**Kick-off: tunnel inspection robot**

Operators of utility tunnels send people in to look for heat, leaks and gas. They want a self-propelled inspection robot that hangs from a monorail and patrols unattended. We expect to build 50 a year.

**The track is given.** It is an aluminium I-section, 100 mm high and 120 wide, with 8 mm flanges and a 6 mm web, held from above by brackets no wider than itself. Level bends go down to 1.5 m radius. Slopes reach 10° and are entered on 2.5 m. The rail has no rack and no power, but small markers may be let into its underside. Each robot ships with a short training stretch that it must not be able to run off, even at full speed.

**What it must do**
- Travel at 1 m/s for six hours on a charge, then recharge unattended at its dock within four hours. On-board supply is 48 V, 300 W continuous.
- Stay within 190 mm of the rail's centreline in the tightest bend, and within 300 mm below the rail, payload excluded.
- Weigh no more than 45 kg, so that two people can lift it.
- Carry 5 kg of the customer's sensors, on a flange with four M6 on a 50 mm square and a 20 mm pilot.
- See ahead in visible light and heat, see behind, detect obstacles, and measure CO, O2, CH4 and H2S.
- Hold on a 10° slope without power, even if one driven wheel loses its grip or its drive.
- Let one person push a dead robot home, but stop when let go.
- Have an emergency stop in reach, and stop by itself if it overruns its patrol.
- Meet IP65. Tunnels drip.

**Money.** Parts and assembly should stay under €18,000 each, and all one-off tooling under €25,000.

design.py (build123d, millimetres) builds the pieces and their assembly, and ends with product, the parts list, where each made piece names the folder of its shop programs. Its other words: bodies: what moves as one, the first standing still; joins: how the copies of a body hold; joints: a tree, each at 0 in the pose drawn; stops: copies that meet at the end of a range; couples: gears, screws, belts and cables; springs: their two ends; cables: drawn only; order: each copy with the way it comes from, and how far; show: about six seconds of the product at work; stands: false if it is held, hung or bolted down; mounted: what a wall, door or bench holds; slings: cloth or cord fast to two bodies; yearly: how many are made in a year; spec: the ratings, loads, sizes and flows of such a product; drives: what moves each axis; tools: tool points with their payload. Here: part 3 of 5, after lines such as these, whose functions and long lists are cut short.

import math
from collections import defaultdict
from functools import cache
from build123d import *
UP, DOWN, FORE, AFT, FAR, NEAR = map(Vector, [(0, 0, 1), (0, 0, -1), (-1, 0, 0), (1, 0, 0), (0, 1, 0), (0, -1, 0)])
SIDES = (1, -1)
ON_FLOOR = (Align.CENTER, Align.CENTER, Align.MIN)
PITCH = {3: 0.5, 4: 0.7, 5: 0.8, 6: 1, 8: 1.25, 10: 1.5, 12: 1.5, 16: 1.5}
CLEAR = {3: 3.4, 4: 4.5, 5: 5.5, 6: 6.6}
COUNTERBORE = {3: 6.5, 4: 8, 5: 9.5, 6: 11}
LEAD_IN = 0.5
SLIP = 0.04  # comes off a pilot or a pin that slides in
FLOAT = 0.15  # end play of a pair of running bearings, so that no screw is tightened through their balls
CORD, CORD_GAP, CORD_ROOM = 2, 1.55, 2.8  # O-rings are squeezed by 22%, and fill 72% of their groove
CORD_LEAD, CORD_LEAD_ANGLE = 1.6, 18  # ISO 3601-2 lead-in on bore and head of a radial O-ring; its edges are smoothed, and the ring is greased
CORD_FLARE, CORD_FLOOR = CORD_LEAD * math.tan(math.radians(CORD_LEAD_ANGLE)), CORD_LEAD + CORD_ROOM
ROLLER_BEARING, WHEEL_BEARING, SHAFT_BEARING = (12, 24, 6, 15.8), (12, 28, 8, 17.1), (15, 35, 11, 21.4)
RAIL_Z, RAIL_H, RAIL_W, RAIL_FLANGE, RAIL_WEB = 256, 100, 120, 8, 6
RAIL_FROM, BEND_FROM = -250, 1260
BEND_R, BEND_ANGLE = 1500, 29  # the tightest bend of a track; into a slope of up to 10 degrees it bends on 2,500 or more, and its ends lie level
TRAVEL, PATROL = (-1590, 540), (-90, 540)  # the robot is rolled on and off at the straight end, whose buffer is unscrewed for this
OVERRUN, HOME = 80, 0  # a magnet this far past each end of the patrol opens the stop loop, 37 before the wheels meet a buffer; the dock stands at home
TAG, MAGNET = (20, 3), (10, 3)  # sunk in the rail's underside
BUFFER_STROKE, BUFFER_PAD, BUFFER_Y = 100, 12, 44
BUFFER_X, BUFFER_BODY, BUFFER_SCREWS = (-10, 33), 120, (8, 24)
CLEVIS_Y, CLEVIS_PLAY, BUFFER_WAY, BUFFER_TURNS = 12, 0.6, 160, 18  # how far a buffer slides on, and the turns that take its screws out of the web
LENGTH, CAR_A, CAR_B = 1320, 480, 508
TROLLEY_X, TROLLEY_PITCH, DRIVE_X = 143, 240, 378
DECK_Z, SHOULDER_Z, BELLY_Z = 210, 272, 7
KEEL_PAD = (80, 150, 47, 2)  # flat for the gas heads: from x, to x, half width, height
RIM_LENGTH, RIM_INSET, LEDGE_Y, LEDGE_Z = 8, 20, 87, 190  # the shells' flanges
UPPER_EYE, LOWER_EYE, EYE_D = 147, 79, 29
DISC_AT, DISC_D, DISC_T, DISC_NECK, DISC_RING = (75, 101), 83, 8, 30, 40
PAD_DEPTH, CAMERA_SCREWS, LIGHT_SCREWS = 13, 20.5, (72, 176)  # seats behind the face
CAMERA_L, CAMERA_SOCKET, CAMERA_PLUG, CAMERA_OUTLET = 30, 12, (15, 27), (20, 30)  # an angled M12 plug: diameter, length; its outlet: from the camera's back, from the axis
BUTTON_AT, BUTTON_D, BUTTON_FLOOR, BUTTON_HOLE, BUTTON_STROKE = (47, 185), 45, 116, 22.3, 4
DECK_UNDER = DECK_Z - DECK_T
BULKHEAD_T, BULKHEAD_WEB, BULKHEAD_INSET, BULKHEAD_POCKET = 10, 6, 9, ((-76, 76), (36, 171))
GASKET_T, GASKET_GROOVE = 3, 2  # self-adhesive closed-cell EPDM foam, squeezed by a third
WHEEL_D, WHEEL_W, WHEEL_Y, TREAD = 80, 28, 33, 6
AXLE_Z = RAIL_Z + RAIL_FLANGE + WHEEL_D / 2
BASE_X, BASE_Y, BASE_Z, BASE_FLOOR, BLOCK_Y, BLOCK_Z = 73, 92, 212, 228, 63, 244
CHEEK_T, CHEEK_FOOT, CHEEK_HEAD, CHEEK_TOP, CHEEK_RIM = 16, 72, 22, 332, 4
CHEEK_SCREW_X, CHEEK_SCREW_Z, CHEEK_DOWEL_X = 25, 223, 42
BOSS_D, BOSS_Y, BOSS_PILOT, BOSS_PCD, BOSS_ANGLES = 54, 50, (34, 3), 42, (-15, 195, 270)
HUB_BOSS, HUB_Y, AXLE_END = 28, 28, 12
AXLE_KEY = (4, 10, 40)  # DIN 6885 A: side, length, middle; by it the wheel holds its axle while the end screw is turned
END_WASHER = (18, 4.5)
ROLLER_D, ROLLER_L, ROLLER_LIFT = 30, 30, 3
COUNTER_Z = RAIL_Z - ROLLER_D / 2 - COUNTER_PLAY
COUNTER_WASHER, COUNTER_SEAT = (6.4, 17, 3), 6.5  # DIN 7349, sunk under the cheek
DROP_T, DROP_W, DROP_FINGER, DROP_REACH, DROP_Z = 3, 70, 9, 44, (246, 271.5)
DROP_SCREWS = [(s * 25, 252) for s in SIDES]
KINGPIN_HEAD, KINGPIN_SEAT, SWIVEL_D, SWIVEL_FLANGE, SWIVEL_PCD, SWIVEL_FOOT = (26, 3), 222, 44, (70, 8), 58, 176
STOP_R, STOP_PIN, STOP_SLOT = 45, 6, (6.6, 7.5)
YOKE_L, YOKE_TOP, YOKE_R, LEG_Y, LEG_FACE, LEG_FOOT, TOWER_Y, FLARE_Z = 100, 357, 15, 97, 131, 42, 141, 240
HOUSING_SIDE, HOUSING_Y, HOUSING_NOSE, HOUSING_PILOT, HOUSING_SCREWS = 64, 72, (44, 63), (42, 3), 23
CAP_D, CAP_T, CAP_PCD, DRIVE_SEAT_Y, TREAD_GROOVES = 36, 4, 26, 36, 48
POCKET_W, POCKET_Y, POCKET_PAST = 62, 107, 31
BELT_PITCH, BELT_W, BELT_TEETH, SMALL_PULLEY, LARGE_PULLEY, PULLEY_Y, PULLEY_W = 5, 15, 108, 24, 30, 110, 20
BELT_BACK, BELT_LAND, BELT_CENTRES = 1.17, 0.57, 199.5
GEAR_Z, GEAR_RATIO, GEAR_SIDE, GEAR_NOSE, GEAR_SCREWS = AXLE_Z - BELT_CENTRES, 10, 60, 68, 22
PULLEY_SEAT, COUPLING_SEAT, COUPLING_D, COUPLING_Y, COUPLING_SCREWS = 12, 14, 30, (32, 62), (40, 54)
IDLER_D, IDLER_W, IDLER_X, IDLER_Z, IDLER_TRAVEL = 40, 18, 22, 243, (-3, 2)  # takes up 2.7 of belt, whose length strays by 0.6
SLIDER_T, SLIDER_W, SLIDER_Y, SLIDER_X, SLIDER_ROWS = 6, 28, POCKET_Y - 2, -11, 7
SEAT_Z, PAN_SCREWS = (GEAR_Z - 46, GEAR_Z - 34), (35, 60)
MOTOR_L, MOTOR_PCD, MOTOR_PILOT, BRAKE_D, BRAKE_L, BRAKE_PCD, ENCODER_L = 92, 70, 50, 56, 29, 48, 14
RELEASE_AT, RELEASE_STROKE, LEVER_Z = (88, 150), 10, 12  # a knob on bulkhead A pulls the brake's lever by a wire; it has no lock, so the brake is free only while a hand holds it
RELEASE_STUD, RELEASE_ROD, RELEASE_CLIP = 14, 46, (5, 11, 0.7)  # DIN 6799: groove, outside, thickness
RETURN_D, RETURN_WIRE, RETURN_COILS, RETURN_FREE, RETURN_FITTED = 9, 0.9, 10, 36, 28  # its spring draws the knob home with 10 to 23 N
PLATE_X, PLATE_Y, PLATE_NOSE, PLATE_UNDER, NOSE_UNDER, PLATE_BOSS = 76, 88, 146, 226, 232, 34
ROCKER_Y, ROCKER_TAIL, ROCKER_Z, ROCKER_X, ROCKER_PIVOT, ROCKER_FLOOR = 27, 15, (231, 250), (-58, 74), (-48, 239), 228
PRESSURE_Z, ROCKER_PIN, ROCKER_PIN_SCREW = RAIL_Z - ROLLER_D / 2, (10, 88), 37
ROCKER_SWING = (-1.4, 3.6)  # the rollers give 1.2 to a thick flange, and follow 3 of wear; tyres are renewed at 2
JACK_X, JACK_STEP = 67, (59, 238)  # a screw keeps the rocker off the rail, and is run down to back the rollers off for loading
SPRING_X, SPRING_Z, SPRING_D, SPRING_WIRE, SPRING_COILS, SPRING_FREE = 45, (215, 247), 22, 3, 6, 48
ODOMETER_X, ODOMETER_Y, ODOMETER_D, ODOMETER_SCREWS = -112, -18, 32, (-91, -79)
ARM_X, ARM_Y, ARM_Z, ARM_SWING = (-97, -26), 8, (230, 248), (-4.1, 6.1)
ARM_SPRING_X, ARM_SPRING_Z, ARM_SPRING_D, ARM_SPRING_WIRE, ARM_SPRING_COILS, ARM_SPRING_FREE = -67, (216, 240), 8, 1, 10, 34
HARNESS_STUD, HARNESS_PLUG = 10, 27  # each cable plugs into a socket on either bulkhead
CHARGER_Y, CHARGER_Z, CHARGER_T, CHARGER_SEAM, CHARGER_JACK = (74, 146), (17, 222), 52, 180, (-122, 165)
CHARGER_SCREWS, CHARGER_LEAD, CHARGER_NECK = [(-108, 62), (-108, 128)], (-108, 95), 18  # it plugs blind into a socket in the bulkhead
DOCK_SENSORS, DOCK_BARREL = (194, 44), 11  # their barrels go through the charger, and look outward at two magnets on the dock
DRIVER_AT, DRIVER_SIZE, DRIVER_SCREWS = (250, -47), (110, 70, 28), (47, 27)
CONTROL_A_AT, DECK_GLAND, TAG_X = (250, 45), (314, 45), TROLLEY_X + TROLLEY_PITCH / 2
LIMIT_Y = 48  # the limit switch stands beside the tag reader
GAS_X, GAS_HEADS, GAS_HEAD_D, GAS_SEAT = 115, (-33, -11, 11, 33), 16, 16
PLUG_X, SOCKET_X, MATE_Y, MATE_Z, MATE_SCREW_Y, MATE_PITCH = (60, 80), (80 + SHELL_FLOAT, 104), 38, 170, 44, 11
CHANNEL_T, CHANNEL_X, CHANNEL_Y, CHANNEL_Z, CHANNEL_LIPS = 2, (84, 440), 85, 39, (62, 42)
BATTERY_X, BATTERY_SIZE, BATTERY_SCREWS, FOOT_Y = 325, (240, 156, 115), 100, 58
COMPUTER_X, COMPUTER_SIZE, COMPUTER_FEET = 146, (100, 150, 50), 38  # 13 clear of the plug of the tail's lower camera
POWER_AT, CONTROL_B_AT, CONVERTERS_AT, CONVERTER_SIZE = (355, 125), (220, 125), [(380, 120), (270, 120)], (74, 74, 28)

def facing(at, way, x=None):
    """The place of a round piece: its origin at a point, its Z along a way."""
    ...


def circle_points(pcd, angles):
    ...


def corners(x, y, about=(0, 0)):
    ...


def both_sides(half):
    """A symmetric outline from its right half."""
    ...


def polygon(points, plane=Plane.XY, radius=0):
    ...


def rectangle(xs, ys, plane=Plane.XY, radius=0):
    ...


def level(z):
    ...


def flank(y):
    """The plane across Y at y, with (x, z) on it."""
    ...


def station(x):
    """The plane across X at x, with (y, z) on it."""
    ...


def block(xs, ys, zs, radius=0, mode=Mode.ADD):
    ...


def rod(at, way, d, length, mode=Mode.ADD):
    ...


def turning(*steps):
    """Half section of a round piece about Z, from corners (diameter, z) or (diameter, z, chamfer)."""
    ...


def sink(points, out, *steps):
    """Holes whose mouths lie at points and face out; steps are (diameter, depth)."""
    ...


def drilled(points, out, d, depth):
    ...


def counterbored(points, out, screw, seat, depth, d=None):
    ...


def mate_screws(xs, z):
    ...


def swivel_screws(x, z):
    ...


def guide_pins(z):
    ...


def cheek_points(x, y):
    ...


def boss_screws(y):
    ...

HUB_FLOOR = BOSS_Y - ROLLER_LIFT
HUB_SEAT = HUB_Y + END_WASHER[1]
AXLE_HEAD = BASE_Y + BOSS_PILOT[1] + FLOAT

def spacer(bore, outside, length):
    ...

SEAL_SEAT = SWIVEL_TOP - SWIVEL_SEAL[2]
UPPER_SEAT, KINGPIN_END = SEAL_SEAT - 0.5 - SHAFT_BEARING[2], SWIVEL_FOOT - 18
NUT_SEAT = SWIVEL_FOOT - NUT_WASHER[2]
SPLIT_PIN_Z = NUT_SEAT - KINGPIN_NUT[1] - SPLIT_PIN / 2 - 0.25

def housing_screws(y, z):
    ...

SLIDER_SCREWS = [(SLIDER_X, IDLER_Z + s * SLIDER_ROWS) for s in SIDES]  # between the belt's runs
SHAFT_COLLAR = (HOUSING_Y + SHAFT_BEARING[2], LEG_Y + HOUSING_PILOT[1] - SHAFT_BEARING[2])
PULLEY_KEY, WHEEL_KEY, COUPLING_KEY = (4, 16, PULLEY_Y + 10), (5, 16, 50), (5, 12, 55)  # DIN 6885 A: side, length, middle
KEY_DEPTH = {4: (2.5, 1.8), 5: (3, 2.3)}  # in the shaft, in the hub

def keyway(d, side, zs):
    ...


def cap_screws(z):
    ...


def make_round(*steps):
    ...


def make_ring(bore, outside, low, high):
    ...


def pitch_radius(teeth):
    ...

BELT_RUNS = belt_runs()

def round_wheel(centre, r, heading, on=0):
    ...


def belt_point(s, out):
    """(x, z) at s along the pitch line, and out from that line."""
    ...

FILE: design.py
def make_pulley(teeth):
    """HTD 5M between flanges; the keyway points along X, and the grooves stand as the belt lies."""
    tips = pitch_radius(teeth) - BELT_LAND
    tooth, axis = (0, GEAR_Z) if teeth == SMALL_PULLEY else (BELT_TEETH // 2, AXLE_Z)
    x, z = belt_point(tooth * BELT_PITCH, 0)
    with BuildSketch() as groove:
        add(polygon([(0.3, 1.95), (-2.16, 1.5), (-2.16, -1.5), (0.3, -1.95)]))
        fillet(groove.vertices().sort_by(Axis.X)[:2], 1.2)
    with BuildPart() as pulley:
        with BuildSketch(level(PULLEY_Y)):
            Circle(tips)
            with PolarLocations(tips, teeth, start_angle=math.degrees(math.atan2(x, z - axis))):
                add(groove.sketch, mode=Mode.SUBTRACT)
        extrude(amount=PULLEY_W)
        for z in (PULLEY_Y, PULLEY_Y + PULLEY_W - 1.5):
            rod((0, 0, z), UP, 2 * tips + 4.5, 1.5)
        drilled([(0, 0, PULLEY_Y)], DOWN, PULLEY_SEAT, PULLEY_W)
        keyway(PULLEY_SEAT, PULLEY_KEY[0], (PULLEY_Y, PULLEY_Y + PULLEY_W))
    return pulley.part


def make_belt():
    tooth = [(-1.75, 0), (-1.35, 1), (-0.6, 1.9), (0.6, 1.9), (1.35, 1), (1.75, 0)]
    with BuildPart() as belt:
        with BuildSketch(flank(PULLEY_Y + (PULLEY_W - BELT_W) / 2)):
            with BuildLine():
                for centre, r, heading, turn, straight in BELT_RUNS:
                    arc = ThreePointArc(*[round_wheel(centre, r + BELT_BACK, heading + k * turn / 2) for k in range(3)])
                    if straight:
                        Line(arc @ 1, round_wheel(centre, r + BELT_BACK, heading + turn, straight))
            make_face()
            add(polygon([belt_point(k * BELT_PITCH + u, 0.03 - BELT_LAND - deep) for k in range(BELT_TEETH) for u, deep in tooth]), mode=Mode.SUBTRACT)
        extrude(amount=BELT_W, dir=FAR)
    return belt.part


def make_idler_stud():
    return make_round((0, -SLIDER_T), (6, -SLIDER_T), (6, 0), (14, 0), (14, 2.4), (10, 2.4), (10, IDLER_W - 1.4), (14, IDLER_W - 1.4), (14, IDLER_W + 1), (0, IDLER_W + 1))


def make_idler_roller():
    return make_round((10.06, 2.5), (15, 2.5), (15, 0.5), (IDLER_D, 0.5, LEAD_IN), (IDLER_D, IDLER_W + 0.5, LEAD_IN), (15, IDLER_W + 0.5), (15, IDLER_W - 1.5), (10.06, IDLER_W - 1.5))


def make_coupling():
    """Both hubs and the disc between them as one."""
    with BuildPart() as sleeve:
        revolve(turning((COUPLING_SEAT, COUPLING_Y[0], LEAD_IN), (COUPLING_D, COUPLING_Y[0], 1), (COUPLING_D, COUPLING_Y[1], 1), (COUPLING_SEAT, COUPLING_Y[1], 0.2)), Axis.Z)
        keyway(COUPLING_SEAT, COUPLING_KEY[0], COUPLING_Y)
        drilled([(-COUPLING_D / 2, 0, z) for z in COUPLING_SCREWS], FORE, 5, COUPLING_D / 2)
    return sleeve.part


# The gearbox, motor, brake and encoder lie along Z, which runs from the gearbox's output toward the nose; X is up.
MOTOR_END = GEAR_NOSE + MOTOR_L
BRAKE_END = MOTOR_END + BRAKE_L
MOTOR_SCREWS, BRAKE_SCREWS = circle_points(MOTOR_PCD, (45, 135, 225, 315)), circle_points(BRAKE_PCD, (0, 120, 240))
ENCODER_SCREWS, GEAR_FOOT = circle_points(46, (90, 270)), SEAT_Z[1] - GEAR_Z
LEVER_L = math.hypot(RELEASE_AT[0], RELEASE_AT[1] - GEAR_Z)
LEVER_SWING = round(math.degrees(math.asin(RELEASE_STROKE / LEVER_L)), 1)
LEVER = Pos(0, 0, MOTOR_END + LEVER_Z) * Rot(0, 0, math.degrees(math.atan2(RELEASE_AT[0], RELEASE_AT[1] - GEAR_Z)))  # in line with the release knob

def make_gearbox_case():
    half = GEAR_SIDE / 2
    with BuildPart() as case:
        block((GEAR_FOOT, half), (-half, half), (-half, half), 3)
        rod((0, 0, half), UP, GEAR_SIDE - 4, GEAR_NOSE - half)
        block((-half, half), (-half, half), (GEAR_NOSE - 12, GEAR_NOSE), 4)
        for s in SIDES:
            rod((0, 0, 0), FAR * s, 20.1, half, Mode.SUBTRACT)
            rod((0, 0, 0), FAR * s, 42, 12, Mode.SUBTRACT)
            rod((0, s * half, 0), FAR * s, 28, COUPLING_Y[0] - half - 0.5)
            rod((0, s * half, 0), FAR * s, 20.1, 2, Mode.SUBTRACT)
        sink([(0, 0, GEAR_NOSE)], UP, (MOTOR_PILOT, 0), (MOTOR_PILOT, 4), (25.1, 4), (25.1, GEAR_NOSE - 15))
        drilled([(x, y, GEAR_NOSE) for x, y in MOTOR_SCREWS], UP, 5, 12)
        drilled([(GEAR_FOOT, y, z) for y, z in corners(GEAR_SCREWS, GEAR_SCREWS)], FORE, 5, 11)
    return case.part


def make_gearbox_output():
    """One shaft through the case, with the crown wheel in its middle and a key at either end."""
    end = sum(COUPLING_Y) / 2 - 0.5
    with BuildPart() as shaft:
        for d, to in ((40, 11.9), (20, COUPLING_Y[0]), (COUPLING_SEAT - 0.02, end)):
            rod((0, -to, 0), FAR, d, 2 * to)
        for s in SIDES:
            block((0, COUPLING_SEAT / 2 + 2), sorted((s * (COUPLING_Y[0] + 1), s * (end - 1))), (-2.5, 2.5))
    return shaft.part


def make_gearbox_input():
    with BuildPart() as sleeve:
        revolve(turning((0, 20.2), (25, 20.2), (25, GEAR_NOSE - 5), (14, GEAR_NOSE - 5), (14, GEAR_NOSE - 30), (0, GEAR_NOSE - 30)), Axis.Z)
        keyway(14, 5, (GEAR_NOSE - 30, GEAR_NOSE))
    return sleeve.part


def make_motor_stator():
    half = GEAR_SIDE / 2
    with BuildPart() as case:
        block((-half, half), (-half, half), (GEAR_NOSE, MOTOR_END), 4)
        for x, y in MOTOR_SCREWS:
            block((x - 5, x + 9) if x > 0 else (x - 9, x + 5), (y - 5, y + 9) if y > 0 else (y - 9, y + 5), (GEAR_NOSE + 7, MOTOR_END), 4.5, Mode.SUBTRACT)
        rod((0, 0, GEAR_NOSE), DOWN, MOTOR_PILOT - SLIP, 3)
        block((half, half + 12), (-9, 9), (MOTOR_END - 34, MOTOR_END - 12), 2)  # socket for the phases
        revolve(turning((0, GEAR_NOSE - 3), (14.1, GEAR_NOSE - 3), (14.1, GEAR_NOSE + 14), (31, GEAR_NOSE + 14), (31, MOTOR_END - 14), (8.1, MOTOR_END - 14), (8.1, MOTOR_END), (0, MOTOR_END)), Axis.Z, mode=Mode.SUBTRACT)
        drilled([(x, y, GEAR_NOSE) for x, y in MOTOR_SCREWS], DOWN, CLEAR[5], 7)
        drilled([(x, y, MOTOR_END) for x, y in BRAKE_SCREWS], UP, 3, 8)
    return case.part


def make_motor_rotor():
    with BuildPart() as rotor:
        revolve(turning((0, GEAR_NOSE - 30), (14, GEAR_NOSE - 30, LEAD_IN), (14, GEAR_NOSE + 14.1), (30, GEAR_NOSE + 14.1), (30, MOTOR_END - 14.1), (8, MOTOR_END - 14.1),
                        (8, BRAKE_END + ENCODER_L - 3, LEAD_IN), (0, BRAKE_END + ENCODER_L - 3)), Axis.Z)
        block((0, 9), (-2.5, 2.5), (GEAR_NOSE - 27, GEAR_NOSE - 7))
        block((0, 4.8), (-1, 1), (MOTOR_END + 1, MOTOR_END + 9))
    return rotor.part


def make_brake_body():
    with BuildPart() as body:
        revolve(turning((41, MOTOR_END), (BRAKE_D, MOTOR_END), (BRAKE_D, BRAKE_END, LEAD_IN), (15, BRAKE_END), (15, MOTOR_END + 5.2), (41, MOTOR_END + 5.2)), Axis.Z)
        drilled([(x, y, BRAKE_END) for x, y in BRAKE_SCREWS], UP, 3.2, BRAKE_L)
        drilled([(x, y, BRAKE_END) for x, y in ENCODER_SCREWS], UP, 3, 7)
        with Locations(*[LEVER * facing((0, s * (BRAKE_D / 2 - 3), 0), FAR * s) for s in SIDES]):
            Cylinder(2.05, 4, align=ON_FLOOR, mode=Mode.SUBTRACT)
    return body.part


def make_brake_lever():
    """A stirrup whose two pins, along Y, lift the armature."""
    inner = BRAKE_D / 2 + 1
    with BuildPart() as lever:
        add(make_ring(2 * inner, 2 * inner + 6, -3, 3))
        block((-BRAKE_D, -4), (-BRAKE_D, BRAKE_D), (-3, 3), mode=Mode.SUBTRACT)
        block((inner + 1, LEVER_L + 4), (-4, 4), (-2, 2), 1)
        for s in SIDES:
            rod((0, s * (inner + 1), 0), NEAR * s, 4, 4.9)
        drilled([(LEVER_L, 0, 2)], UP, 2, 4)
    return lever.part


def make_release_body():
    """Its collar stands on z = 0."""
    return make_round((6.1, -RELEASE_STUD), (16, -RELEASE_STUD, LEAD_IN), (16, 0), (22, 0), (22, 10, 1), (6.1, 10), (6.1, RELEASE_STROKE - 9), (10.1, RELEASE_STROKE - 9), (10.1, -12), (6.1, -12))


RETURN_SEAT = -RELEASE_STUD - RETURN_FITTED


def make_release_knob():
    groove, low, high = RELEASE_CLIP[0], RETURN_SEAT - RELEASE_CLIP[2], RETURN_SEAT + 0.05
    return make_round((0, -RELEASE_ROD), (6, -RELEASE_ROD, LEAD_IN), (6, low), (groove, low), (groove, high), (6, high),
                      (6, -12), (10, -12), (10, -9), (6, -9), (6, 10), (12, 10), (12, 16), (25, 16, 2), (25, 24, 2), (0, 24))


def make_release_clip():
    """Open toward +X."""
    groove, outside, t = RELEASE_CLIP
    with BuildPart() as clip:
        spacer(groove, outside, t)
        block((0, outside), (-0.42 * groove, 0.42 * groove), (0, t), mode=Mode.SUBTRACT)
    return clip.part


def make_brake_disc():
    with BuildPart() as disc:
        revolve(turning((8, MOTOR_END + 0.1), (40, MOTOR_END + 0.1), (40, MOTOR_END + 5.1), (14, MOTOR_END + 5.1), (14, MOTOR_END + 10), (8, MOTOR_END + 10)), Axis.Z)
        block((0, 5), (-1, 1), (MOTOR_END, MOTOR_END + 10), mode=Mode.SUBTRACT)
    return disc.part


def make_encoder_case():
    with BuildPart() as case:
        with BuildSketch(level(BRAKE_END)):
            SlotOverall(54, 9, rotation=90)
        extrude(amount=3)
        rod((0, 0, BRAKE_END), UP, 36, ENCODER_L)
        block((16, 24), (-6, 6), (BRAKE_END + 6, BRAKE_END + ENCODER_L))  # socket
        revolve(turning((0, BRAKE_END), (12.1, BRAKE_END), (12.1, BRAKE_END + 4), (28, BRAKE_END + 4), (28, BRAKE_END + 7), (12.1, BRAKE_END + 7), (12.1, BRAKE_END + 12), (0, BRAKE_END + 12)), Axis.Z, mode=Mode.SUBTRACT)
        drilled([(x, y, BRAKE_END + 3) for x, y in ENCODER_SCREWS], UP, 3.2, 3)
    return case.part


def make_encoder_disc():
    return make_round(*[(d, BRAKE_END + z) for d, z in ((8, 1), (12, 1), (12, 4.1), (27, 4.1), (27, 6.9), (12, 6.9), (12, 11), (8, 11))])


ODOMETER_Z = RAIL_Z - ODOMETER_D / 2
ODOMETER_AXLE = facing((ODOMETER_X, ODOMETER_Y, ODOMETER_Z), NEAR)  # the wheel runs beside the line of the tags


def make_odometer_case():
    with BuildPart() as case:
        block((ODOMETER_X, ODOMETER_SCREWS[1] + 6), (-ARM_Y, ARM_Y), (ARM_Z[1], ARM_Z[1] + 2.5), 1)
        with Locations(ODOMETER_AXLE):
            add(make_round((0, -27), (22, -27), (22, -7), (6.1, -7), (6.1, -13), (12, -13), (12, -19), (0, -19)))
        drilled([(x, 0, ARM_Z[1] + 2.5) for x in ODOMETER_SCREWS], UP, CLEAR[4], 2.5)
    return case.part


def make_odometer_wheel():
    return make_round((0, -18.9), (11.9, -18.9), (11.9, -13.1), (6, -13.1), (6, -6), (ODOMETER_D, -6, 1), (ODOMETER_D, 6, 1), (0, 6))


def make_case(size, holes=(), d=0, depth=0, sockets=()):
    """A boxed unit that stands on z = 0, with tapped holes in its floor; sockets are (place, way)."""
    with BuildPart() as case:
        block((-size[0] / 2, size[0] / 2), (-size[1] / 2, size[1] / 2), (0, size[2]), 4)
        if holes:
            drilled([(x, y, 0) for x, y in holes], DOWN, d, depth)
        for at, way in sockets:
            rod(at, way, 13, SOCKET_L)
    return case.part


SOCKET_L = 8
DRIVER_SOCKETS = [((x, y, DRIVER_SIZE[2]), UP) for x, y in ((42, -20), (-9, 20), (-45, -7), (16, -24))]  # supply, motor, encoder, bus
COMPUTER_SOCKETS = [((x, y, COMPUTER_SIZE[2]), UP) for x, y in ((-12, -45), (12, -45), (30, -20), (30, 0), (10, 45), (-30, -15), (-30, 15))]  # supply, bus, two front cameras, aerial, tail camera, tail ranger
BATTERY_SOCKETS = [((BATTERY_SIZE[0] / 2, -55, 30), AFT), ((-BATTERY_SIZE[0] / 2, 2 * MATE_PITCH, 90), FORE)]  # supply, enable


def mate_half(xs, top):
    """Hangs by two ears; the leads leave it downward."""
    block(xs, (-MATE_Y, MATE_Y), (MATE_Z, top), 2)
    block(xs, (-MATE_SCREW_Y - 6, MATE_SCREW_Y + 6), (top - 3, top), 2)
    drilled(mate_screws(xs, top), UP, CLEAR[3], 3)


def make_shell_plug():
    with BuildPart() as plug:
        mate_half(PLUG_X, LEDGE_Z)
        block((PLUG_X[1], PLUG_X[1] + 10), (5 - MATE_Y, MATE_Y - 5), (MATE_Z + 5, MATE_Z + 15))
        chamfer(plug.edges().group_by(Axis.X)[-1], 2)
    return plug.part


def make_deck_socket():
    with BuildPart() as socket:
        mate_half(SOCKET_X, DECK_UNDER)
        block((SOCKET_X[0], SOCKET_X[0] + 11), (3.5 - MATE_Y, MATE_Y - 3.5), (MATE_Z + 3.5, MATE_Z + 16.5), mode=Mode.SUBTRACT)
    return socket.part


def make_harness_socket():
    """Its flange stands on z = 0; each kind has its own key."""
    return make_round((0, -HARNESS_STUD), (16, -HARNESS_STUD, LEAD_IN), (16, 0), (19, 0), (19, 3), (14, 3), (14, 11, LEAD_IN), (0, 11))


def make_harness_plug():
    return make_round((14, 3), (18, 3, LEAD_IN), (18, HARNESS_PLUG - 8), (9, HARNESS_PLUG), (0, HARNESS_PLUG), (0, 11), (14, 11))


def make_edge_strip(xs, zs):
    """Lines a cable window in the sheet whose outer face is y = 0."""
    def outline(grow, y):
        return rectangle((xs[0] - grow, xs[1] + grow), (zs[0] - grow, zs[1] + grow), flank(y), 10 + grow)

    with BuildPart() as strip:
        extrude(outline(0, 0), CHANNEL_T, dir=NEAR)
        for y in (1, -CHANNEL_T):
            extrude(outline(3, y), 1, dir=NEAR)
        extrude(outline(-1, 1), CHANNEL_T + 2, dir=NEAR, mode=Mode.SUBTRACT)
    return strip.part


P_CLIP_D = 9  # diameter of the cable, pipe or hose that it holds
P_CLIP_W = 12  # width of the steel band
P_CLIP_T = 0.8  # thickness of the band
P_CLIP_LINER = 1.5  # thickness of the rubber under the band
P_CLIP_BEND = 1.5  # inner radius of the upper leg's bend
P_CLIP_HOLE = 5.3  # screw hole
P_CLIP_HX = 13.0  # from the bundle's axis to the screw
P_CLIP_END = 19.0  # from the bundle's axis to the legs' end
P_CLIP_RUN = 5.03  # straight rubber on the lower leg
P_CLIP_ARC = 283  # how far the rubber goes round the loop
P_CLIP_WIDE = 14.4  # width over the rubber


def make_p_clip_band():
    r, b = P_CLIP_D / 2 + P_CLIP_LINER + P_CLIP_T / 2, P_CLIP_BEND + P_CLIP_T / 2  # to the middle of the band: the loop, the upper leg's bend
    zl, zu = r + P_CLIP_T / 2, 1.5 * P_CLIP_T + 0.2
    fall = math.asin((zl - zu - b) / (r + b))
    xb = (r + b) * math.cos(fall)
    deg = math.degrees(fall)
    with BuildPart() as band:
        with BuildLine(Plane.XZ) as path:
            Line((P_CLIP_END, P_CLIP_T / 2), (0, P_CLIP_T / 2))
            CenterArc((0, zl), r, -90, -270 - deg)
            CenterArc((xb, zu + b), b, 180 - deg, 90 + deg)
            Line((xb, zu), (P_CLIP_END, zu))
        with BuildSketch(Plane(origin=(P_CLIP_END, 0, P_CLIP_T / 2), x_dir=(0, 1, 0), z_dir=(-1, 0, 0))):
            Rectangle(P_CLIP_W, P_CLIP_T)
        sweep(path=path.line)
        with Locations((P_CLIP_HX, 0)):
            Cylinder(P_CLIP_HOLE / 2, 10, mode=Mode.SUBTRACT)
        fillet(band.edges().filter_by(Axis.Z).group_by(Axis.X)[-1], 0.4 * P_CLIP_W)  # the legs' rounded ends
    return band.part


def make_p_clip_liner():
    r = P_CLIP_D / 2 + P_CLIP_LINER  # the band's inside
    zl = r + P_CLIP_T
    with BuildPart() as liner:
        with BuildSketch(Plane.YZ) as channel:  # a channel that grips the band's edges
            with Locations((0, (P_CLIP_T + P_CLIP_LINER - 0.8) / 2)):
                Rectangle(P_CLIP_WIDE, P_CLIP_T + P_CLIP_LINER + 0.8)
            with Locations((0, P_CLIP_T / 2)):
                Rectangle(P_CLIP_W + 0.1, P_CLIP_T + 0.1, mode=Mode.SUBTRACT)
            with Locations((0, -0.5)):
                Rectangle(P_CLIP_W - 4, 1.2, mode=Mode.SUBTRACT)
        extrude(amount=P_CLIP_RUN)
        revolve(channel.sketch, axis=Axis((0, 0, zl), (0, 1, 0)), revolution_arc=P_CLIP_ARC)
        split(bisect_by=Plane.XY)  # the screw presses the lips flat on the face below
    return liner.part


CLIP_T, CLIP_Z = 2 * P_CLIP_T + 0.2, P_CLIP_D / 2 + P_CLIP_LINER + P_CLIP_T

RUBBER_BUFFER_D = 15  # diameter
RUBBER_BUFFER_H = 15  # height over the plates, without studs
RUBBER_BUFFER_THREAD = 4  # thread, major diameter
RUBBER_BUFFER_PLATE = 1.5  # thickness of the plates
RUBBER_BUFFER_LOW_STUD = [10]  # stud below the lower plate, none in kind C
RUBBER_BUFFER_LOW_NUT = []  # depth of the tapped hole in the lower plate, none in kinds A and B
RUBBER_BUFFER_TOP_STUD = [10]  # stud above the upper plate, none in kinds B and C
RUBBER_BUFFER_TOP_NUT = []  # depth of the tapped hole in the upper plate, none in kind A


def rubber_buffer_helper(studs, nuts):
    low = (Align.CENTER, Align.CENTER, Align.MIN)
    with BuildPart() as plate:
        Cylinder(RUBBER_BUFFER_D / 2 - 0.3, RUBBER_BUFFER_PLATE, align=low)
        for length in studs:
            with Locations((0, 0, -length)):
                Cylinder(RUBBER_BUFFER_THREAD / 2, length + 0.1, align=low)
            chamfer(plate.faces().sort_by(Axis.Z)[0].edges(), 0.12 * RUBBER_BUFFER_THREAD)
        for depth in nuts:  # a closed bush, riveted in the plate and buried in the rubber
            Cylinder(0.78 * RUBBER_BUFFER_THREAD, depth + 1, align=low)
            Cylinder(RUBBER_BUFFER_THREAD / 2, depth, align=low, mode=Mode.SUBTRACT)
    return plate.part


def make_rubber_buffer_lower_plate():
    return rubber_buffer_helper(RUBBER_BUFFER_LOW_STUD, RUBBER_BUFFER_LOW_NUT)


def make_rubber_buffer_rubber_body():
    with BuildPart() as rubber:
        with Locations((0, 0, RUBBER_BUFFER_H / 2)):
            Cylinder(RUBBER_BUFFER_D / 2, RUBBER_BUFFER_H - 2 * RUBBER_BUFFER_PLATE)
        for depth in RUBBER_BUFFER_LOW_NUT:
            Cylinder(0.78 * RUBBER_BUFFER_THREAD + 0.02, 2 * depth + 2.04, mode=Mode.SUBTRACT)
        for depth in RUBBER_BUFFER_TOP_NUT:
            with Locations((0, 0, RUBBER_BUFFER_H)):
                Cylinder(0.78 * RUBBER_BUFFER_THREAD + 0.02, 2 * depth + 2.04, mode=Mode.SUBTRACT)
    return rubber.part


def make_rubber_buffer_upper_plate():
    with BuildPart() as plate:
        with Locations(Location((0, 0, RUBBER_BUFFER_H), (180, 0, 0))):
            add(rubber_buffer_helper(RUBBER_BUFFER_TOP_STUD, RUBBER_BUFFER_TOP_NUT))
    return plate.part


def make_converter():
    long, wide, high = CONVERTER_SIZE
    with BuildPart() as case:
        block((-long / 2, long / 2), (-wide / 2, wide / 2), (0, high), 4)
        block((-long / 2 - 10, long / 2 + 10), (-8, 8), (0, 3), 3)
        for k in range(-3, 4):  # cooling ribs
            block((k * 9 - 2.5, k * 9 + 2.5), (-wide, wide), (high - 6, high), mode=Mode.SUBTRACT)
        drilled([(s * (long / 2 + 5), 0, 3) for s in SIDES], UP, CLEAR[4], 3)
    return case.part


def sealed_tip(d, length):
    """The tapered end of a head that is pushed through an O-ring."""
    return (d, length - CORD_LEAD), (d - 2 * CORD_FLARE, length)


def make_camera():
    """The face that is screwed on is z = 0, the lens looks along +Z."""
    with BuildPart() as camera:
        block((-25, 25), (-14, 14), (-3, 0), 3)
        block((-15, 15), (-14, 14), (-CAMERA_L, -3), 2)
        revolve(turning((0, 0), (EYE_D, 0), *sealed_tip(EYE_D, PAD_DEPTH - 1), (21, PAD_DEPTH - 1), (18, PAD_DEPTH - 3), (0, PAD_DEPTH - 2)), Axis.Z)
        rod((0, 0, -CAMERA_L), DOWN, CAMERA_SOCKET, SOCKET_L)
        drilled([(s * CAMERA_SCREWS, 0, 0) for s in SIDES], UP, CLEAR[3], 3)
    return camera.part


def make_camera_plug():
    """The camera's back is z = 0, and the lead leaves along +X; coupling nut and body as one."""
    (d, long), (high, reach) = CAMERA_PLUG, CAMERA_OUTLET
    with BuildPart() as plug:
        revolve(turning((CAMERA_SOCKET, 1), (d, 1, LEAD_IN), (d, 12), (d - 1, 12), (d - 1, long, 2), (0, long), (0, SOCKET_L), (CAMERA_SOCKET, SOCKET_L)), Axis.Z)
        with Locations(facing((0, 0, high), AFT)):
            add(make_round((0, 0), (10, 0), (10, reach - 10), (7, reach), (0, reach)))
    return plug.part


def make_ranger():
    return make_round((0, -26), (DISC_NECK, -26, 1), (DISC_NECK, 0), (DISC_D, 0), (DISC_D, DISC_T, 1.5), (8, DISC_T), (7, DISC_T - 1), (5, DISC_T - 1), (3, DISC_T), (0, DISC_T))


def make_gas_module():
    reach = GAS_SEAT - KEEL_PAD[3]
    with BuildPart() as module:
        block((-12, 12), (-46, 46), (0, 26), 3)
        block((-23, 23), (-7, 7), (0, 3), 3)
        with Locations(*[facing((0, y, 0), DOWN) for y in GAS_HEADS]):
            add(make_round((0, 0), (GAS_HEAD_D, 0), *sealed_tip(GAS_HEAD_D, reach), (0, reach)))
        rod((0, 30, 26), UP, 13, SOCKET_L)
        drilled([(s * 18, 0, 3) for s in SIDES], UP, CLEAR[4], 3)
    return module.part


def make_aerial():
    """Its collar stands on z = 0."""
    return make_round((0, -14), (12, -14, LEAD_IN), (12, 0), (17, 0), (17, 5, LEAD_IN), (14, 5), (14, 20), (12, 21), (12, 25, 1), (6, 25), (6, 24), (0, 24))


def make_button_body():
    """Its bezel stands on z = 0."""
    return make_round((0, -30), (21, -30), (21, -16), (22, -16), (22, 0), (BUTTON_D - 5, 0), (BUTTON_D - 5, 8, 1), (12.1, 8), (12.1, 0), (16, 0), (16, -7.1), (0, -7.1))


def make_button_head():
    return make_round((0, -3.1), (15.8, -3.1), (15.8, 0), (12, 0), (12, 12.5), (BUTTON_D, 12.5), (BUTTON_D, 22, 2), (30, 22), (28, 24), (0, 24))


DOCK_SCREWS = [(CHARGER_T - 8, s * 15) for s in SIDES]  # (x, z) about a docking sensor


def make_charger():
    """On car B's bulkhead, whose face is x = 0."""
    with BuildPart() as box:
        block((0, CHARGER_T), (-CHARGER_Y[1], -CHARGER_Y[0]), (CHARGER_SEAM, CHARGER_Z[1]), 2)
        block((0, CHARGER_T - 1), (1 - CHARGER_Y[1], -CHARGER_Y[0]), (CHARGER_Z[0], CHARGER_SEAM), 2)
        with Locations(facing((CHARGER_T - 1, *CHARGER_JACK), AFT)):
            add(make_round((0, 0), (12, 0), (12, 5, LEAD_IN), (10, 5), (10, 11, LEAD_IN), (4, 11), (4, 6), (0, 6)))
        with Locations(facing((0, *CHARGER_LEAD), FORE)):  # its plug, behind a collar for the O-ring
            add(make_round((0, 0), (CHARGER_NECK - 0.2, 0), (CHARGER_NECK - 0.2, CORD_GAP - 0.2), (10, CORD_GAP - 0.2), (10, BULKHEAD_T + 4, 1.5), (0, BULKHEAD_T + 4)))
        drilled([(CHARGER_T - 18, -CHARGER_Y[0], at) for at in DOCK_SENSORS], FAR, DOCK_BARREL + 0.5, CHARGER_Y[1] - CHARGER_Y[0])
        counterbored([(CHARGER_T - 1, y, z) for y, z in CHARGER_SCREWS], AFT, 5, 10, CHARGER_T)
        drilled([(x, -CHARGER_Y[0], z + at) for at in DOCK_SENSORS for x, z in DOCK_SCREWS], FAR, 4, 10)
    return box.part


def make_charger_socket():
    """Screwed in from inside: its flange stands on z = 0."""
    return make_round((10.6, -8), (16, -8, LEAD_IN), (16, 0), (20, 0), (20, 12, 1), (0, 12), (0, 6), (10.6, 6))


def make_dock_sensor():
    """On the charger's inner side, which is y = 0; its face ends just under the outer side."""
    with BuildPart() as sensor:
        block((CHARGER_T - 34, CHARGER_T - 2), (0, 18), (-21, 21), 1)
        rod((CHARGER_T - 18, 44, 0), NEAR, DOCK_BARREL, 44 + CHARGER_Y[1] - CHARGER_Y[0] - 1.5)
        with Locations(facing((CHARGER_T - 18, 18, 0), FAR)):  # the collar at the barrel's root
            Cone(DOCK_BARREL / 2 + 2, DOCK_BARREL / 2, 2, align=ON_FLOOR)
        for x, z in DOCK_SCREWS:  # each screw's head lies in a notch at the block's outer corner
            block((x - 4.5, CHARGER_T), (13, 18), sorted((z - math.copysign(4.5, z), 2 * z)), mode=Mode.SUBTRACT)
        drilled([(x, 18, z) for x, z in DOCK_SCREWS], FAR, CLEAR[4], 18)
    return sensor.part


def track(s):
    """The rail's middle line, at s along it."""
    turn = max(s - BEND_FROM, 0) / BEND_R
    return Vector(min(s, BEND_FROM) + BEND_R * math.sin(turn), BEND_R * (1 - math.cos(turn)))


# At either end X points into the track
RAIL_START, RAIL_END = Pos(track(RAIL_FROM)), Pos(track(BEND_FROM + BEND_R * math.radians(BEND_ANGLE))) * Rot(0, 0, 180 + BEND_ANGLE)


def under_rail(travel, y):
    """The spot on the rail's underside that stands over a place beside the tag reader at this travel."""
    s = LENGTH - TAG_X + travel
    return Pos(track(s)) * Rot(0, 0, math.degrees(max(s - BEND_FROM, 0) / BEND_R)) * Pos(0, -y, RAIL_Z)


TAGS = [under_rail(travel, 0) for travel in (HOME, PATROL[1])]
MAGNETS = [under_rail(travel, LIMIT_Y) for travel in (PATROL[0] - OVERRUN, PATROL[1] + OVERRUN)]
BUFFER_BACK, BUFFER_SCREW_Z = BUFFER_X[1] - BUFFER_BODY, AXLE_Z - 13


def make_rail_buffer():
    """Its clevis slides on the rail's end astride the web and between the flanges, with a hydraulic damper in line with each wheel."""
    slot, inside, seat = RAIL_WEB / 2 + CLEVIS_PLAY, RAIL_FLANGE + CLEVIS_PLAY, RAIL_W / 2 - CLEVIS_Y
    with BuildPart() as buffer:
        block(BUFFER_X, (-RAIL_W / 2, RAIL_W / 2), (AXLE_Z - 20, AXLE_Z + 20), 3)
        block(BUFFER_X, (-CLEVIS_Y, CLEVIS_Y), (RAIL_Z + inside, RAIL_Z + RAIL_H - inside))
        block((0, BUFFER_X[1]), (-slot, slot), (RAIL_Z, RAIL_Z + RAIL_H), mode=Mode.SUBTRACT)
        for x in BUFFER_SCREWS:
            sink([(x, -RAIL_W / 2, BUFFER_SCREW_Z)], NEAR, (COUNTERBORE[6], 0), (COUNTERBORE[6], seat), (CLEAR[6], seat), (CLEAR[6], RAIL_W / 2), (6, RAIL_W / 2), (6, RAIL_W / 2 + 20))
        for s in SIDES:
            rod((BUFFER_X[0], s * BUFFER_Y, AXLE_Z), FORE, 25, BUFFER_X[0] - BUFFER_BACK)
            drilled([(BUFFER_X[1], s * BUFFER_Y, AXLE_Z)], AFT, 10.1, BUFFER_BODY)
    return buffer.part


def make_buffer_ram():
    """Two rods with rubber pads, tied behind the dampers."""
    with BuildPart() as ram:
        block((BUFFER_BACK - 6, BUFFER_BACK), (-BUFFER_Y - 9, BUFFER_Y + 9), (AXLE_Z - 9, AXLE_Z + 9), 1)
        for s in SIDES:
            rod((BUFFER_BACK, s * BUFFER_Y, AXLE_Z), AFT, 10, BUFFER_BODY + BUFFER_STROKE)
            rod((BUFFER_X[1] + BUFFER_STROKE, s * BUFFER_Y, AXLE_Z), AFT, 30, BUFFER_PAD)
    return ram.part


def make_rail():
    w, web, low, high = RAIL_W / 2, RAIL_WEB / 2, RAIL_Z + RAIL_FLANGE, RAIL_Z + RAIL_H - RAIL_FLANGE
    section = polygon(both_sides([(w, RAIL_Z), (w, low), (web, low), (web, high), (w, high), (w, RAIL_Z + RAIL_H)]), station(BEND_FROM))
    with BuildPart() as rail:
        extrude(section, BEND_FROM - RAIL_FROM, dir=FORE)
        revolve(section, Axis((BEND_FROM, BEND_R, 0), UP), BEND_ANGLE)
        with Locations(*[end * facing((x, 0, BUFFER_SCREW_Z), FAR) for end in (RAIL_START, RAIL_END) for x in BUFFER_SCREWS]):
            Cylinder(CLEAR[6] / 2, 2 * RAIL_WEB, mode=Mode.SUBTRACT)
        for places, (d, deep) in ((TAGS, TAG), (MAGNETS, MAGNET)):
            with Locations(*places):
                Cylinder(d / 2 + 0.1, deep + 0.5, align=ON_FLOOR, mode=Mode.SUBTRACT)
    return rail.part


# ---------------------------------------------------------------- putting it together

PLACES, BODY_OF = defaultdict(list), {}
PIECES, JOINS, JOINTS, STOPS, COUPLES, SPRINGS, ORDER, CABLES = {}, [], [], [], [], [], [], []
STOP_SCREWS = {f"end stop screw {k}": 360 * BUFFER_TURNS for k, _ in enumerate(BUFFER_SCREWS, 1)}
STOP_WAY = BUFFER_WAY - TRAVEL[0]  # the unscrewed buffer is carried clear of the robot that follows it
STOP_OFF = {**STOP_SCREWS, "end stop": STOP_WAY}
OFF_TRACK = {"after": {**STOP_OFF, "travel": TRAVEL[0]}}
STEERED = {"holds_by": "load", **OFF_TRACK}  # nothing holds these joints but the track; off it they swing freely through their whole range
SCREW_STANDARDS = {"Cap screw": "ISO4762", "Button screw": "ISO7380", "Sunk screw": "ISO10642"}


def numbers(vector):
    return [round(v, 4) + 0.0 for v in vector]


def made(material, finish, *names, **more):
    return {name: {"folder": name.lower().replace(" ", "_"), "material": material, "finish": finish, **more} for name in names}


def bought(what, finish, grams, *threads, **more):
    return {"bought": what, "finish": finish, "grams": grams, **({"threads": list(threads)} if threads else {}), **more}


def thread(d, pitch, at, way, length, male=False):
    return {"male": male, "d": d, "pitch": pitch, "from": numbers(Vector(at)), "to": numbers(Vector(at) + way * length)}


def stud(d, pitch, length):
    return thread(d, pitch, (0, 0, 0), DOWN, length, male=True)


def floor_threads(points, d, depth):
    return [thread(d, PITCH[d], (x, y, 0), UP, depth) for x, y in points]


class Unit:
    """A sub-assembly: its frame in the product, the body that it moves with, and the steps in which it is built."""

    def __init__(self, name, frame, body):
        self.name, self.frame, self.body, self.steps = name, frame, body, []

    def part(self, name, place=Location(), body=None):
        return Unit(f"{self.name}, {name}", self.frame * place, body or self.body)

    def point(self, at):
        return numbers((self.frame * Pos(at)).position)

    def way(self, way):
        return numbers((self.frame * Pos(way)).position - self.frame.position)

    def new(self, piece, place=Location(), body=None):
        PLACES[piece].append(self.frame * place)
        copy = f"{piece}-{len(PLACES[piece])}"
        BODY_OF[copy] = body or self.body
        return copy

    def put(self, copies, *moves):
        """moves lead from the copies' place outward."""
        step = {"put": copies}
        if len(moves) == 1:
            step.update({"from": self.way(moves[0].normalized()), "travel": round(moves[0].length, 1)})
        elif moves:
            step["path"] = [self.way(move) for move in moves]
        self.steps.append(step)
        return copies[0]

    def fit(self, piece, place=Location(), *moves, body=None):
        return self.put([self.new(piece, place, body)], *moves)

    def take(self, group, *moves):
        ORDER.append({"group": group.name, "steps": group.steps})
        self.put(["@" + group.name], *moves)

    def several(self, piece, points, way, move, into=None, body=None, then=()):
        """Copies that stand at points with their Z along way; into: the copy that they are pressed in."""
        copies = [self.new(piece, facing(p, way), body) for p in points]
        self.put(copies, move, *then)
        JOINS.extend([copy, into, "press"] for copy in copies if into)
        return copies

    def stick(self, gasket, place, move, on):
        JOINS.append([self.fit(gasket, place, move), on, "glue"])

    def screws(self, kind, d, length, points, out, body=None, way_in=None, sealed=False):
        # Every screw is set with medium threadlocker; one whose clearance hole leads into a car has an O-ring under its head
        piece, standard = f"{'Sealed ' + kind.lower() if sealed else kind} M{d}x{length}", f"{SCREW_STANDARDS[kind]} M{d}x{length}"
        PIECES[piece] = {"bought": standard, "finish": "stainless steel"}
        if sealed:
            PIECES[piece] = bought(f"sealing screw with O-ring, stainless A2, like {standard}", "stainless steel", round(d * d * (length + d) / 160, 1), stud(d, PITCH[d], length))
        first, *then = way_in or [out * (length + 1)]
        return self.several(piece, points, out, first, body=body, then=then)

    def inserts(self, d, points, out, shell):
        self.several(f"Insert M{d}", points, out, out * 10, shell)

    def bearing(self, kind, place, shaft, housing, move, tight):
        # Only the ring that turns against its load is pressed, by its own face; such shafts are k5, drawn at their nominal size
        seats = {"inner": shaft, "outer": housing}
        rings = {ring: self.new(f"{kind} {ring} ring", place, BODY_OF[seat]) for ring, seat in seats.items()}
        JOINS.append([rings[tight], seats[tight], "press"])
        self.put(list(rings.values()), move)

    def hinge(self, name, on, at, axis, **more):
        JOINTS.append({"name": name, "type": "hinge", "on": on, "moves": name, "at": self.point(at), "axis": self.way(axis), **more})

    def slide(self, name, on, at, axis, stroke, **more):
        JOINTS.append({"name": name, "type": "slide", "on": on, "moves": name, "at": self.point(at), "axis": self.way(axis), "range": [0, stroke], **more})

    def spring(self, piece, x, zs, pushes):
        """Stands on this unit at x, and presses the body above it."""
        copy = self.fit(piece, Pos(x, 0, zs[0]), UP * 40)
        SPRINGS.append({"copy": copy, "from": [self.body, self.point((x, 0, zs[0]))], "to": [pushes, self.point((x, 0, zs[1]))]})

    def via(self, *points):
        """Corners of a cable on this unit."""
        return [(self.body, Vector(self.point(at))) for at in points]


def bed_in(*pairs):
    JOINS.extend([*pair, "glue"] for pair in pairs)


def mould_on(rim, hub, tread):
    core, tyre = rim.fit(hub), rim.new(tread)
    rim.steps.append({"put": [tyre], "in_place": "poured"})
    JOINS.append([tyre, core, "overmould"])
    return tyre


def rolls_on_rail(joint, copy, **more):
    COUPLES.append({"follows": joint, "drive": "travel", "between": [copy, RAIL], "friction": True, **more})


def roller_on(unit, name, pin, place):
    """A roller with its two bearings, ready to go on its pin."""
    group = unit.part(name + " sleeve", place, name)
    roller = group.fit("Roller")
    group.bearing("Roller bearing", Location(), pin, roller, DOWN * 8, "outer")
    group.fit("Roller sleeve", Pos(0, 0, ROLLER_BEARING[2]), UP * 26, body=BODY_OF[pin])
    group.bearing("Roller bearing", Pos(0, 0, ROLLER_L - ROLLER_BEARING[2]), pin, roller, UP * 8, "outer")
    group.hinge(name, BODY_OF[pin], (0, 0, 0), UP)
    return group, roller


def add_roller(unit, name, at, way, *moves):
    group = unit.part(name, facing(at, way))
    pin = group.fit("Roller pin")
    group.take(roller_on(group, f"{unit.body} {name}", pin, Pos(0, 0, ROLLER_LIFT))[0], DOWN * 50)
    group.fit("Roller washer", Location(), DOWN * 20)
    unit.take(group, *moves)


def add_running_gear(unit, carrier, underside, screw):
    """The kingpin and four guide rollers."""
    JOINS.append([unit.fit("Kingpin", Location(), UP * 100), carrier, "press"])
    for k, at in enumerate(guide_pins(BLOCK_Z), 1):
        add_roller(unit, f"guide roller {k}", at, UP, UP * 20)
    unit.screws("Sunk screw", 6, screw, guide_pins(underside), DOWN)


def add_drop_stop(unit, y):
    unit.fit("Drop stop", Pos(0, y, 0), DOWN * 8, NEAR * 80)
    unit.screws("Button screw", 4, 10, [(x, y - DROP_T, z) for x, z in DROP_SCREWS], NEAR)


def end_screw(unit, place, body=None):
    """The washer and screw that hold a hub or bearing on the end of its shaft."""
    cap = unit.part("end", place, body)
    cap.fit("End washer", Location(), UP * 10)
    cap.screws("Sunk screw", 5, 16, [(0, 0, END_WASHER[1])], UP)
    unit.steps += cap.steps

def cheek_with_wheel(trolley, name, turn):
    side, wheel = trolley.part(name + " cheek", Rot(0, 0, turn)), f"{trolley.body} {name} wheel"
    side.fit("Cheek")
    hub = side.part("axle", facing((0, 0, AXLE_Z), FAR, FORE))
    boss, core = hub.fit("Axle boss"), hub.part("core", body=wheel)
    axle = core.fit("Wheel axle")
    core.bearing("Wheel bearing", Pos(0, 0, AXLE_HEAD - WHEEL_BEARING[2]), axle, boss, DOWN * 65, "inner")
    core.fit("Axle sleeve", Pos(0, 0, BOSS_Y + WHEEL_BEARING[2]), DOWN * 60)
    hub.take(core, UP * 70)
    hub.bearing("Wheel bearing", Pos(0, 0, BOSS_Y), axle, boss, DOWN * 30, "inner")
    side.take(hub, NEAR * 10)
    side.screws("Cap screw", 4, 30, boss_screws(BASE_Y - 24), NEAR)
    add_drop_stop(side, BASE_Y)
    hub.steps = side.steps
    hub.fit("Axle spacer", Pos(0, 0, HUB_FLOOR), DOWN * 20, body=wheel)
    add_key(hub, "Axle key", AXLE_END, AXLE_KEY, wheel)
    rim = hub.part("wheel", body=wheel)
    tyre = mould_on(rim, "Wheel hub", "Tyre")
    side.take(rim, NEAR * 35)
    end_screw(side, facing((0, HUB_SEAT, AXLE_Z), NEAR), wheel)
    side.hinge(wheel, trolley.body, (0, WHEEL_Y + WHEEL_W / 2, AXLE_Z), FAR if turn == 0 else NEAR)
    rolls_on_rail(wheel, tyre)
    return side


def build_trolley(car, name, x):
    trolley = car.part(name, Pos(x, 0, 0), name)
    base = trolley.fit("Trolley base")
    add_running_gear(trolley, base, BASE_Z, 30)
    for s, side in zip(SIDES, ("left", "right")):
        add_roller(trolley, f"{side} counter roller", (0, s * BLOCK_Y, COUNTER_Z), NEAR * s, NEAR * s * 12.5, UP * 40)
        trolley.several("Washer M6", [(0, s * (BASE_Y - COUNTER_SEAT), COUNTER_Z)], FAR * s, FAR * s * 10)
        trolley.screws("Button screw", 6, 25, [(0, s * (BASE_Y - COUNTER_SEAT + COUNTER_WASHER[2]), COUNTER_Z)], FAR * s)
        trolley.several("Dowel", cheek_points(CHEEK_DOWEL_X, s * (BASE_Y - 6)), FAR * s, FAR * s * 10, base)
        trolley.take(cheek_with_wheel(trolley, side, 90 - 90 * s), FAR * s * 70)
        trolley.screws("Cap screw", 6, 20, cheek_points(CHEEK_SCREW_X, s * (BASE_Y + CHEEK_T - 7)), FAR * s)
    return trolley, base


def hang(car, deck_copy, gear, carrier, x, swing):
    """Screws a swivel housing under the deck, and hangs running gear in it."""
    swivel = car.part(gear.body + " swivel", Pos(x, 0, 0))
    housing, kingpin = swivel.fit("Swivel housing"), f"Kingpin-{len(PLACES['Kingpin'])}"
    swivel.bearing("Swivel bearing", Pos(0, 0, SWIVEL_FOOT), kingpin, housing, DOWN * 15, "outer")
    swivel.fit("Swivel sleeve", Pos(0, 0, SWIVEL_FOOT + SHAFT_BEARING[2]), UP * 30, body=gear.body)
    swivel.bearing("Swivel bearing", Pos(0, 0, UPPER_SEAT), kingpin, housing, UP * 20, "outer")
    swivel.several("Swivel seal", [(0, 0, SEAL_SEAT)], UP, UP * 8, housing)
    car.take(swivel, DOWN * 15)
    bed_in((housing, deck_copy))
    car.screws("Sunk screw", 5, 16, swivel_screws(x, DECK_Z), UP)
    stop = car.several("Stop pin", [(x - STOP_R, 0, DECK_UNDER + 1)], UP, UP * 10, deck_copy)[0]
    gear.fit("Swivel spacer", Pos(0, 0, UPPER_SEAT + SHAFT_BEARING[2]), DOWN * 55)
    car.take(gear, UP * 60)
    car.fit("Washer M12", Pos(x, 0, NUT_SEAT), DOWN * 20, body=gear.body)
    car.fit("Kingpin nut", Pos(x, 0, NUT_SEAT) * Rot(180, 0, 0), DOWN * 20, body=gear.body)
    car.fit("Split pin", facing((x, 0, SPLIT_PIN_Z), FAR, AFT), FAR * 25, body=gear.body)
    car.hinge(gear.body, car.body, (x, 0, DECK_Z), UP, range=[-swing, swing], **STEERED)
    STOPS.extend({"joint": gear.body, "at": s * swing, "between": [carrier, stop]} for s in SIDES)


def build_guide_plate(car):
    unit = car.part("guide plate", Pos(DRIVE_X, 0, 0), "guide plate")
    plate, (pivot_x, pivot_z) = unit.fit("Guide plate"), ROCKER_PIVOT
    add_running_gear(unit, plate, PLATE_UNDER, 16)
    unit.spring("Pressure spring", SPRING_X, SPRING_Z, "rocker")
    unit.spring("Odometer spring", ARM_SPRING_X, ARM_SPRING_Z, "odometer arm")
    arm = unit.part("rocker", body="rocker")
    rocker = arm.fit("Rocker")
    axle = arm.fit("Pressure axle", facing((0, 0, PRESSURE_Z), FAR), FAR * 100)
    JOINS.append([axle, rocker, "press"])
    for s, side in zip(SIDES, ("left", "right")):
        arm.several("Rocker bush", [(pivot_x, s * (ROCKER_Y + 1), pivot_z)], NEAR * s, FAR * s * 12, rocker)
        arm.fit("Axle spacer", facing((0, s * ROCKER_Y, PRESSURE_Z), FAR * s), FAR * s * 40)
        sleeve, roller = roller_on(arm, f"{side} pressure roller", axle, facing((0, s * (ROCKER_Y + ROLLER_LIFT), PRESSURE_Z), FAR * s))
        arm.take(sleeve, FAR * s * 35)
        rolls_on_rail(sleeve.body, roller)
        end_screw(arm, facing((0, s * (ROCKER_Y + ROLLER_LIFT + ROLLER_L + FLOAT), PRESSURE_Z), FAR * s))
    feeler = unit.part("odometer arm", body="odometer arm")
    lever = feeler.fit("Odometer arm")
    for s in SIDES:
        feeler.several("Rocker bush", [(pivot_x, s * (ARM_Y + 1), pivot_z)], NEAR * s, FAR * s * 12, lever)
    wheel = feeler.new("Odometer wheel", ODOMETER_AXLE, "odometer")
    feeler.put([feeler.new("Odometer case"), wheel], UP * 30)
    feeler.screws("Button screw", 4, 10, [(x, 0, ARM_Z[1] + 2.5) for x in ODOMETER_SCREWS], UP)
    arm.take(feeler, FORE * 40)
    arm.fit("Rocker pin", facing((pivot_x, 0, pivot_z), FAR, UP), FAR * 90, body=unit.body)
    unit.take(arm, UP * 40)
    unit.screws("Button screw", 4, 16, [(pivot_x, s * ROCKER_PIN_SCREW, pivot_z + 3) for s in SIDES], UP)
    unit.fit("Jack screw", Pos(JACK_X, 0, JACK_STEP[1] + (JACK_X + 5 - pivot_x) * math.tan(math.radians(ROCKER_SWING[1]))), UP * 30)
    unit.hinge("rocker", unit.body, (pivot_x, 0, pivot_z), NEAR, range=list(ROCKER_SWING), **OFF_TRACK)
    unit.hinge("odometer arm", unit.body, (pivot_x, 0, pivot_z), FAR, range=list(ARM_SWING), **OFF_TRACK)
    unit.hinge("odometer", "odometer arm", ODOMETER_AXLE.position, FAR)
    rolls_on_rail("odometer", wheel, ratio=round(math.degrees(2 / ODOMETER_D), 3))
    return unit, plate


def add_key(unit, piece, d, key, body):
    unit.fit(piece, Pos(d / 2 - KEY_DEPTH[key[0]][0], 0, key[2]), AFT * 8, body=body)


def add_belt_shaft(leg, piece, z, body):
    """A shaft with its bearings in a housing, screwed to the leg."""
    unit = leg.part(piece, facing((0, 0, z), FAR, UP))
    housing, core = unit.fit("Shaft housing"), unit.part("shaft", body=body)
    shaft = core.fit(piece)
    core.bearing("Shaft bearing", Pos(0, 0, HOUSING_Y), shaft, housing, DOWN * 50, "inner")
    core.bearing("Shaft bearing", Pos(0, 0, SHAFT_COLLAR[1]), shaft, housing, UP * 45, "inner")
    add_key(core, "Pulley key", PULLEY_SEAT, PULLEY_KEY, body)
    unit.take(core, UP * 70)
    if z == AXLE_Z:
        unit.several("Shaft seal", [(0, 0, HOUSING_NOSE[1])], UP, DOWN * 35, housing)
        add_key(unit, "Wheel key", SHAFT_BEARING[0], WHEEL_KEY, body)
    else:
        add_key(unit, "Coupling key", COUPLING_SEAT, COUPLING_KEY, body)
    leg.take(unit, NEAR * 40)
    leg.screws("Sunk screw", 5, 20, housing_screws(POCKET_Y, z), FAR)
    return housing


def build_leg(yoke, name, turn):
    leg, wheel, gear_shaft = yoke.part(name + " leg", Rot(0, 0, turn)), name + " drive wheel", "gear shaft"
    frame = leg.fit("Yoke leg")
    bed_in((frame, "Deck A-1"))
    leg.stick("Pan gasket", Pos(0, 0, LEG_FOOT - GASKET_T), DOWN * 5, frame)
    add_belt_shaft(leg, "Pulley shaft", GEAR_Z, gear_shaft)
    bed_in((add_belt_shaft(leg, "Wheel shaft", AXLE_Z, wheel), frame))
    add_drop_stop(leg, LEG_Y)
    rim = leg.part("wheel", facing((0, 0, AXLE_Z), FAR, UP), wheel)
    tyre = mould_on(rim, "Drive hub", "Drive tyre")
    rim.fit("Hub cap", Location(), DOWN * 10)
    rim.screws("Sunk screw", 3, 10, cap_screws(DRIVE_SEAT_Y - CAP_T), DOWN)
    leg.take(rim, NEAR * 30)
    leg.screws("Sunk screw", 5, 16, [(0, DRIVE_SEAT_Y - CAP_T, AXLE_Z)], NEAR, wheel)
    slider = leg.part("tensioner", facing((0, SLIDER_Y, IDLER_Z), FAR, AFT))
    slider.fit("Tensioner plate")
    seat = Pos(IDLER_X, 0, SLIDER_T)
    slider.put([slider.new("Idler stud", seat), slider.new("Idler roller", seat, name + " idler")], UP * 10)
    slider.hinge(name + " idler", yoke.body, seat.position, UP)
    leg.take(slider, FAR * 30)
    leg.screws("Cap screw", 4, 12, [(x, SLIDER_Y + SLIDER_T, z) for x, z in SLIDER_SCREWS], FAR)
    loop = leg.part("belt")
    belt = loop.fit("Belt")
    pulleys = [loop.new(piece, facing((0, 0, z), FAR, UP), body) for piece, z, body in (("Small pulley", GEAR_Z, gear_shaft), ("Large pulley", AXLE_Z, wheel))]
    loop.steps[:] = [{"put": pulleys}, {"put": [belt], "in_place": "wound"}]  # an endless belt, laid on both pulleys
    leg.take(loop, FAR * 30)
    for z, body in ((GEAR_Z, gear_shaft), (AXLE_Z, wheel)):
        end_screw(leg, facing((0, PULLEY_Y + PULLEY_W, z), FAR), body)
    leg.hinge(wheel, yoke.body, (0, WHEEL_Y + WHEEL_W / 2, AXLE_Z), FAR if turn == 0 else NEAR)
    if turn == 0:
        rolls_on_rail(wheel, tyre)
        COUPLES.append({"follows": gear_shaft, "drive": wheel, "between": pulleys, "belt": belt})
    else:
        COUPLES.append({"follows": wheel, "drive": gear_shaft, "between": pulleys[::-1], "belt": belt})
    return leg
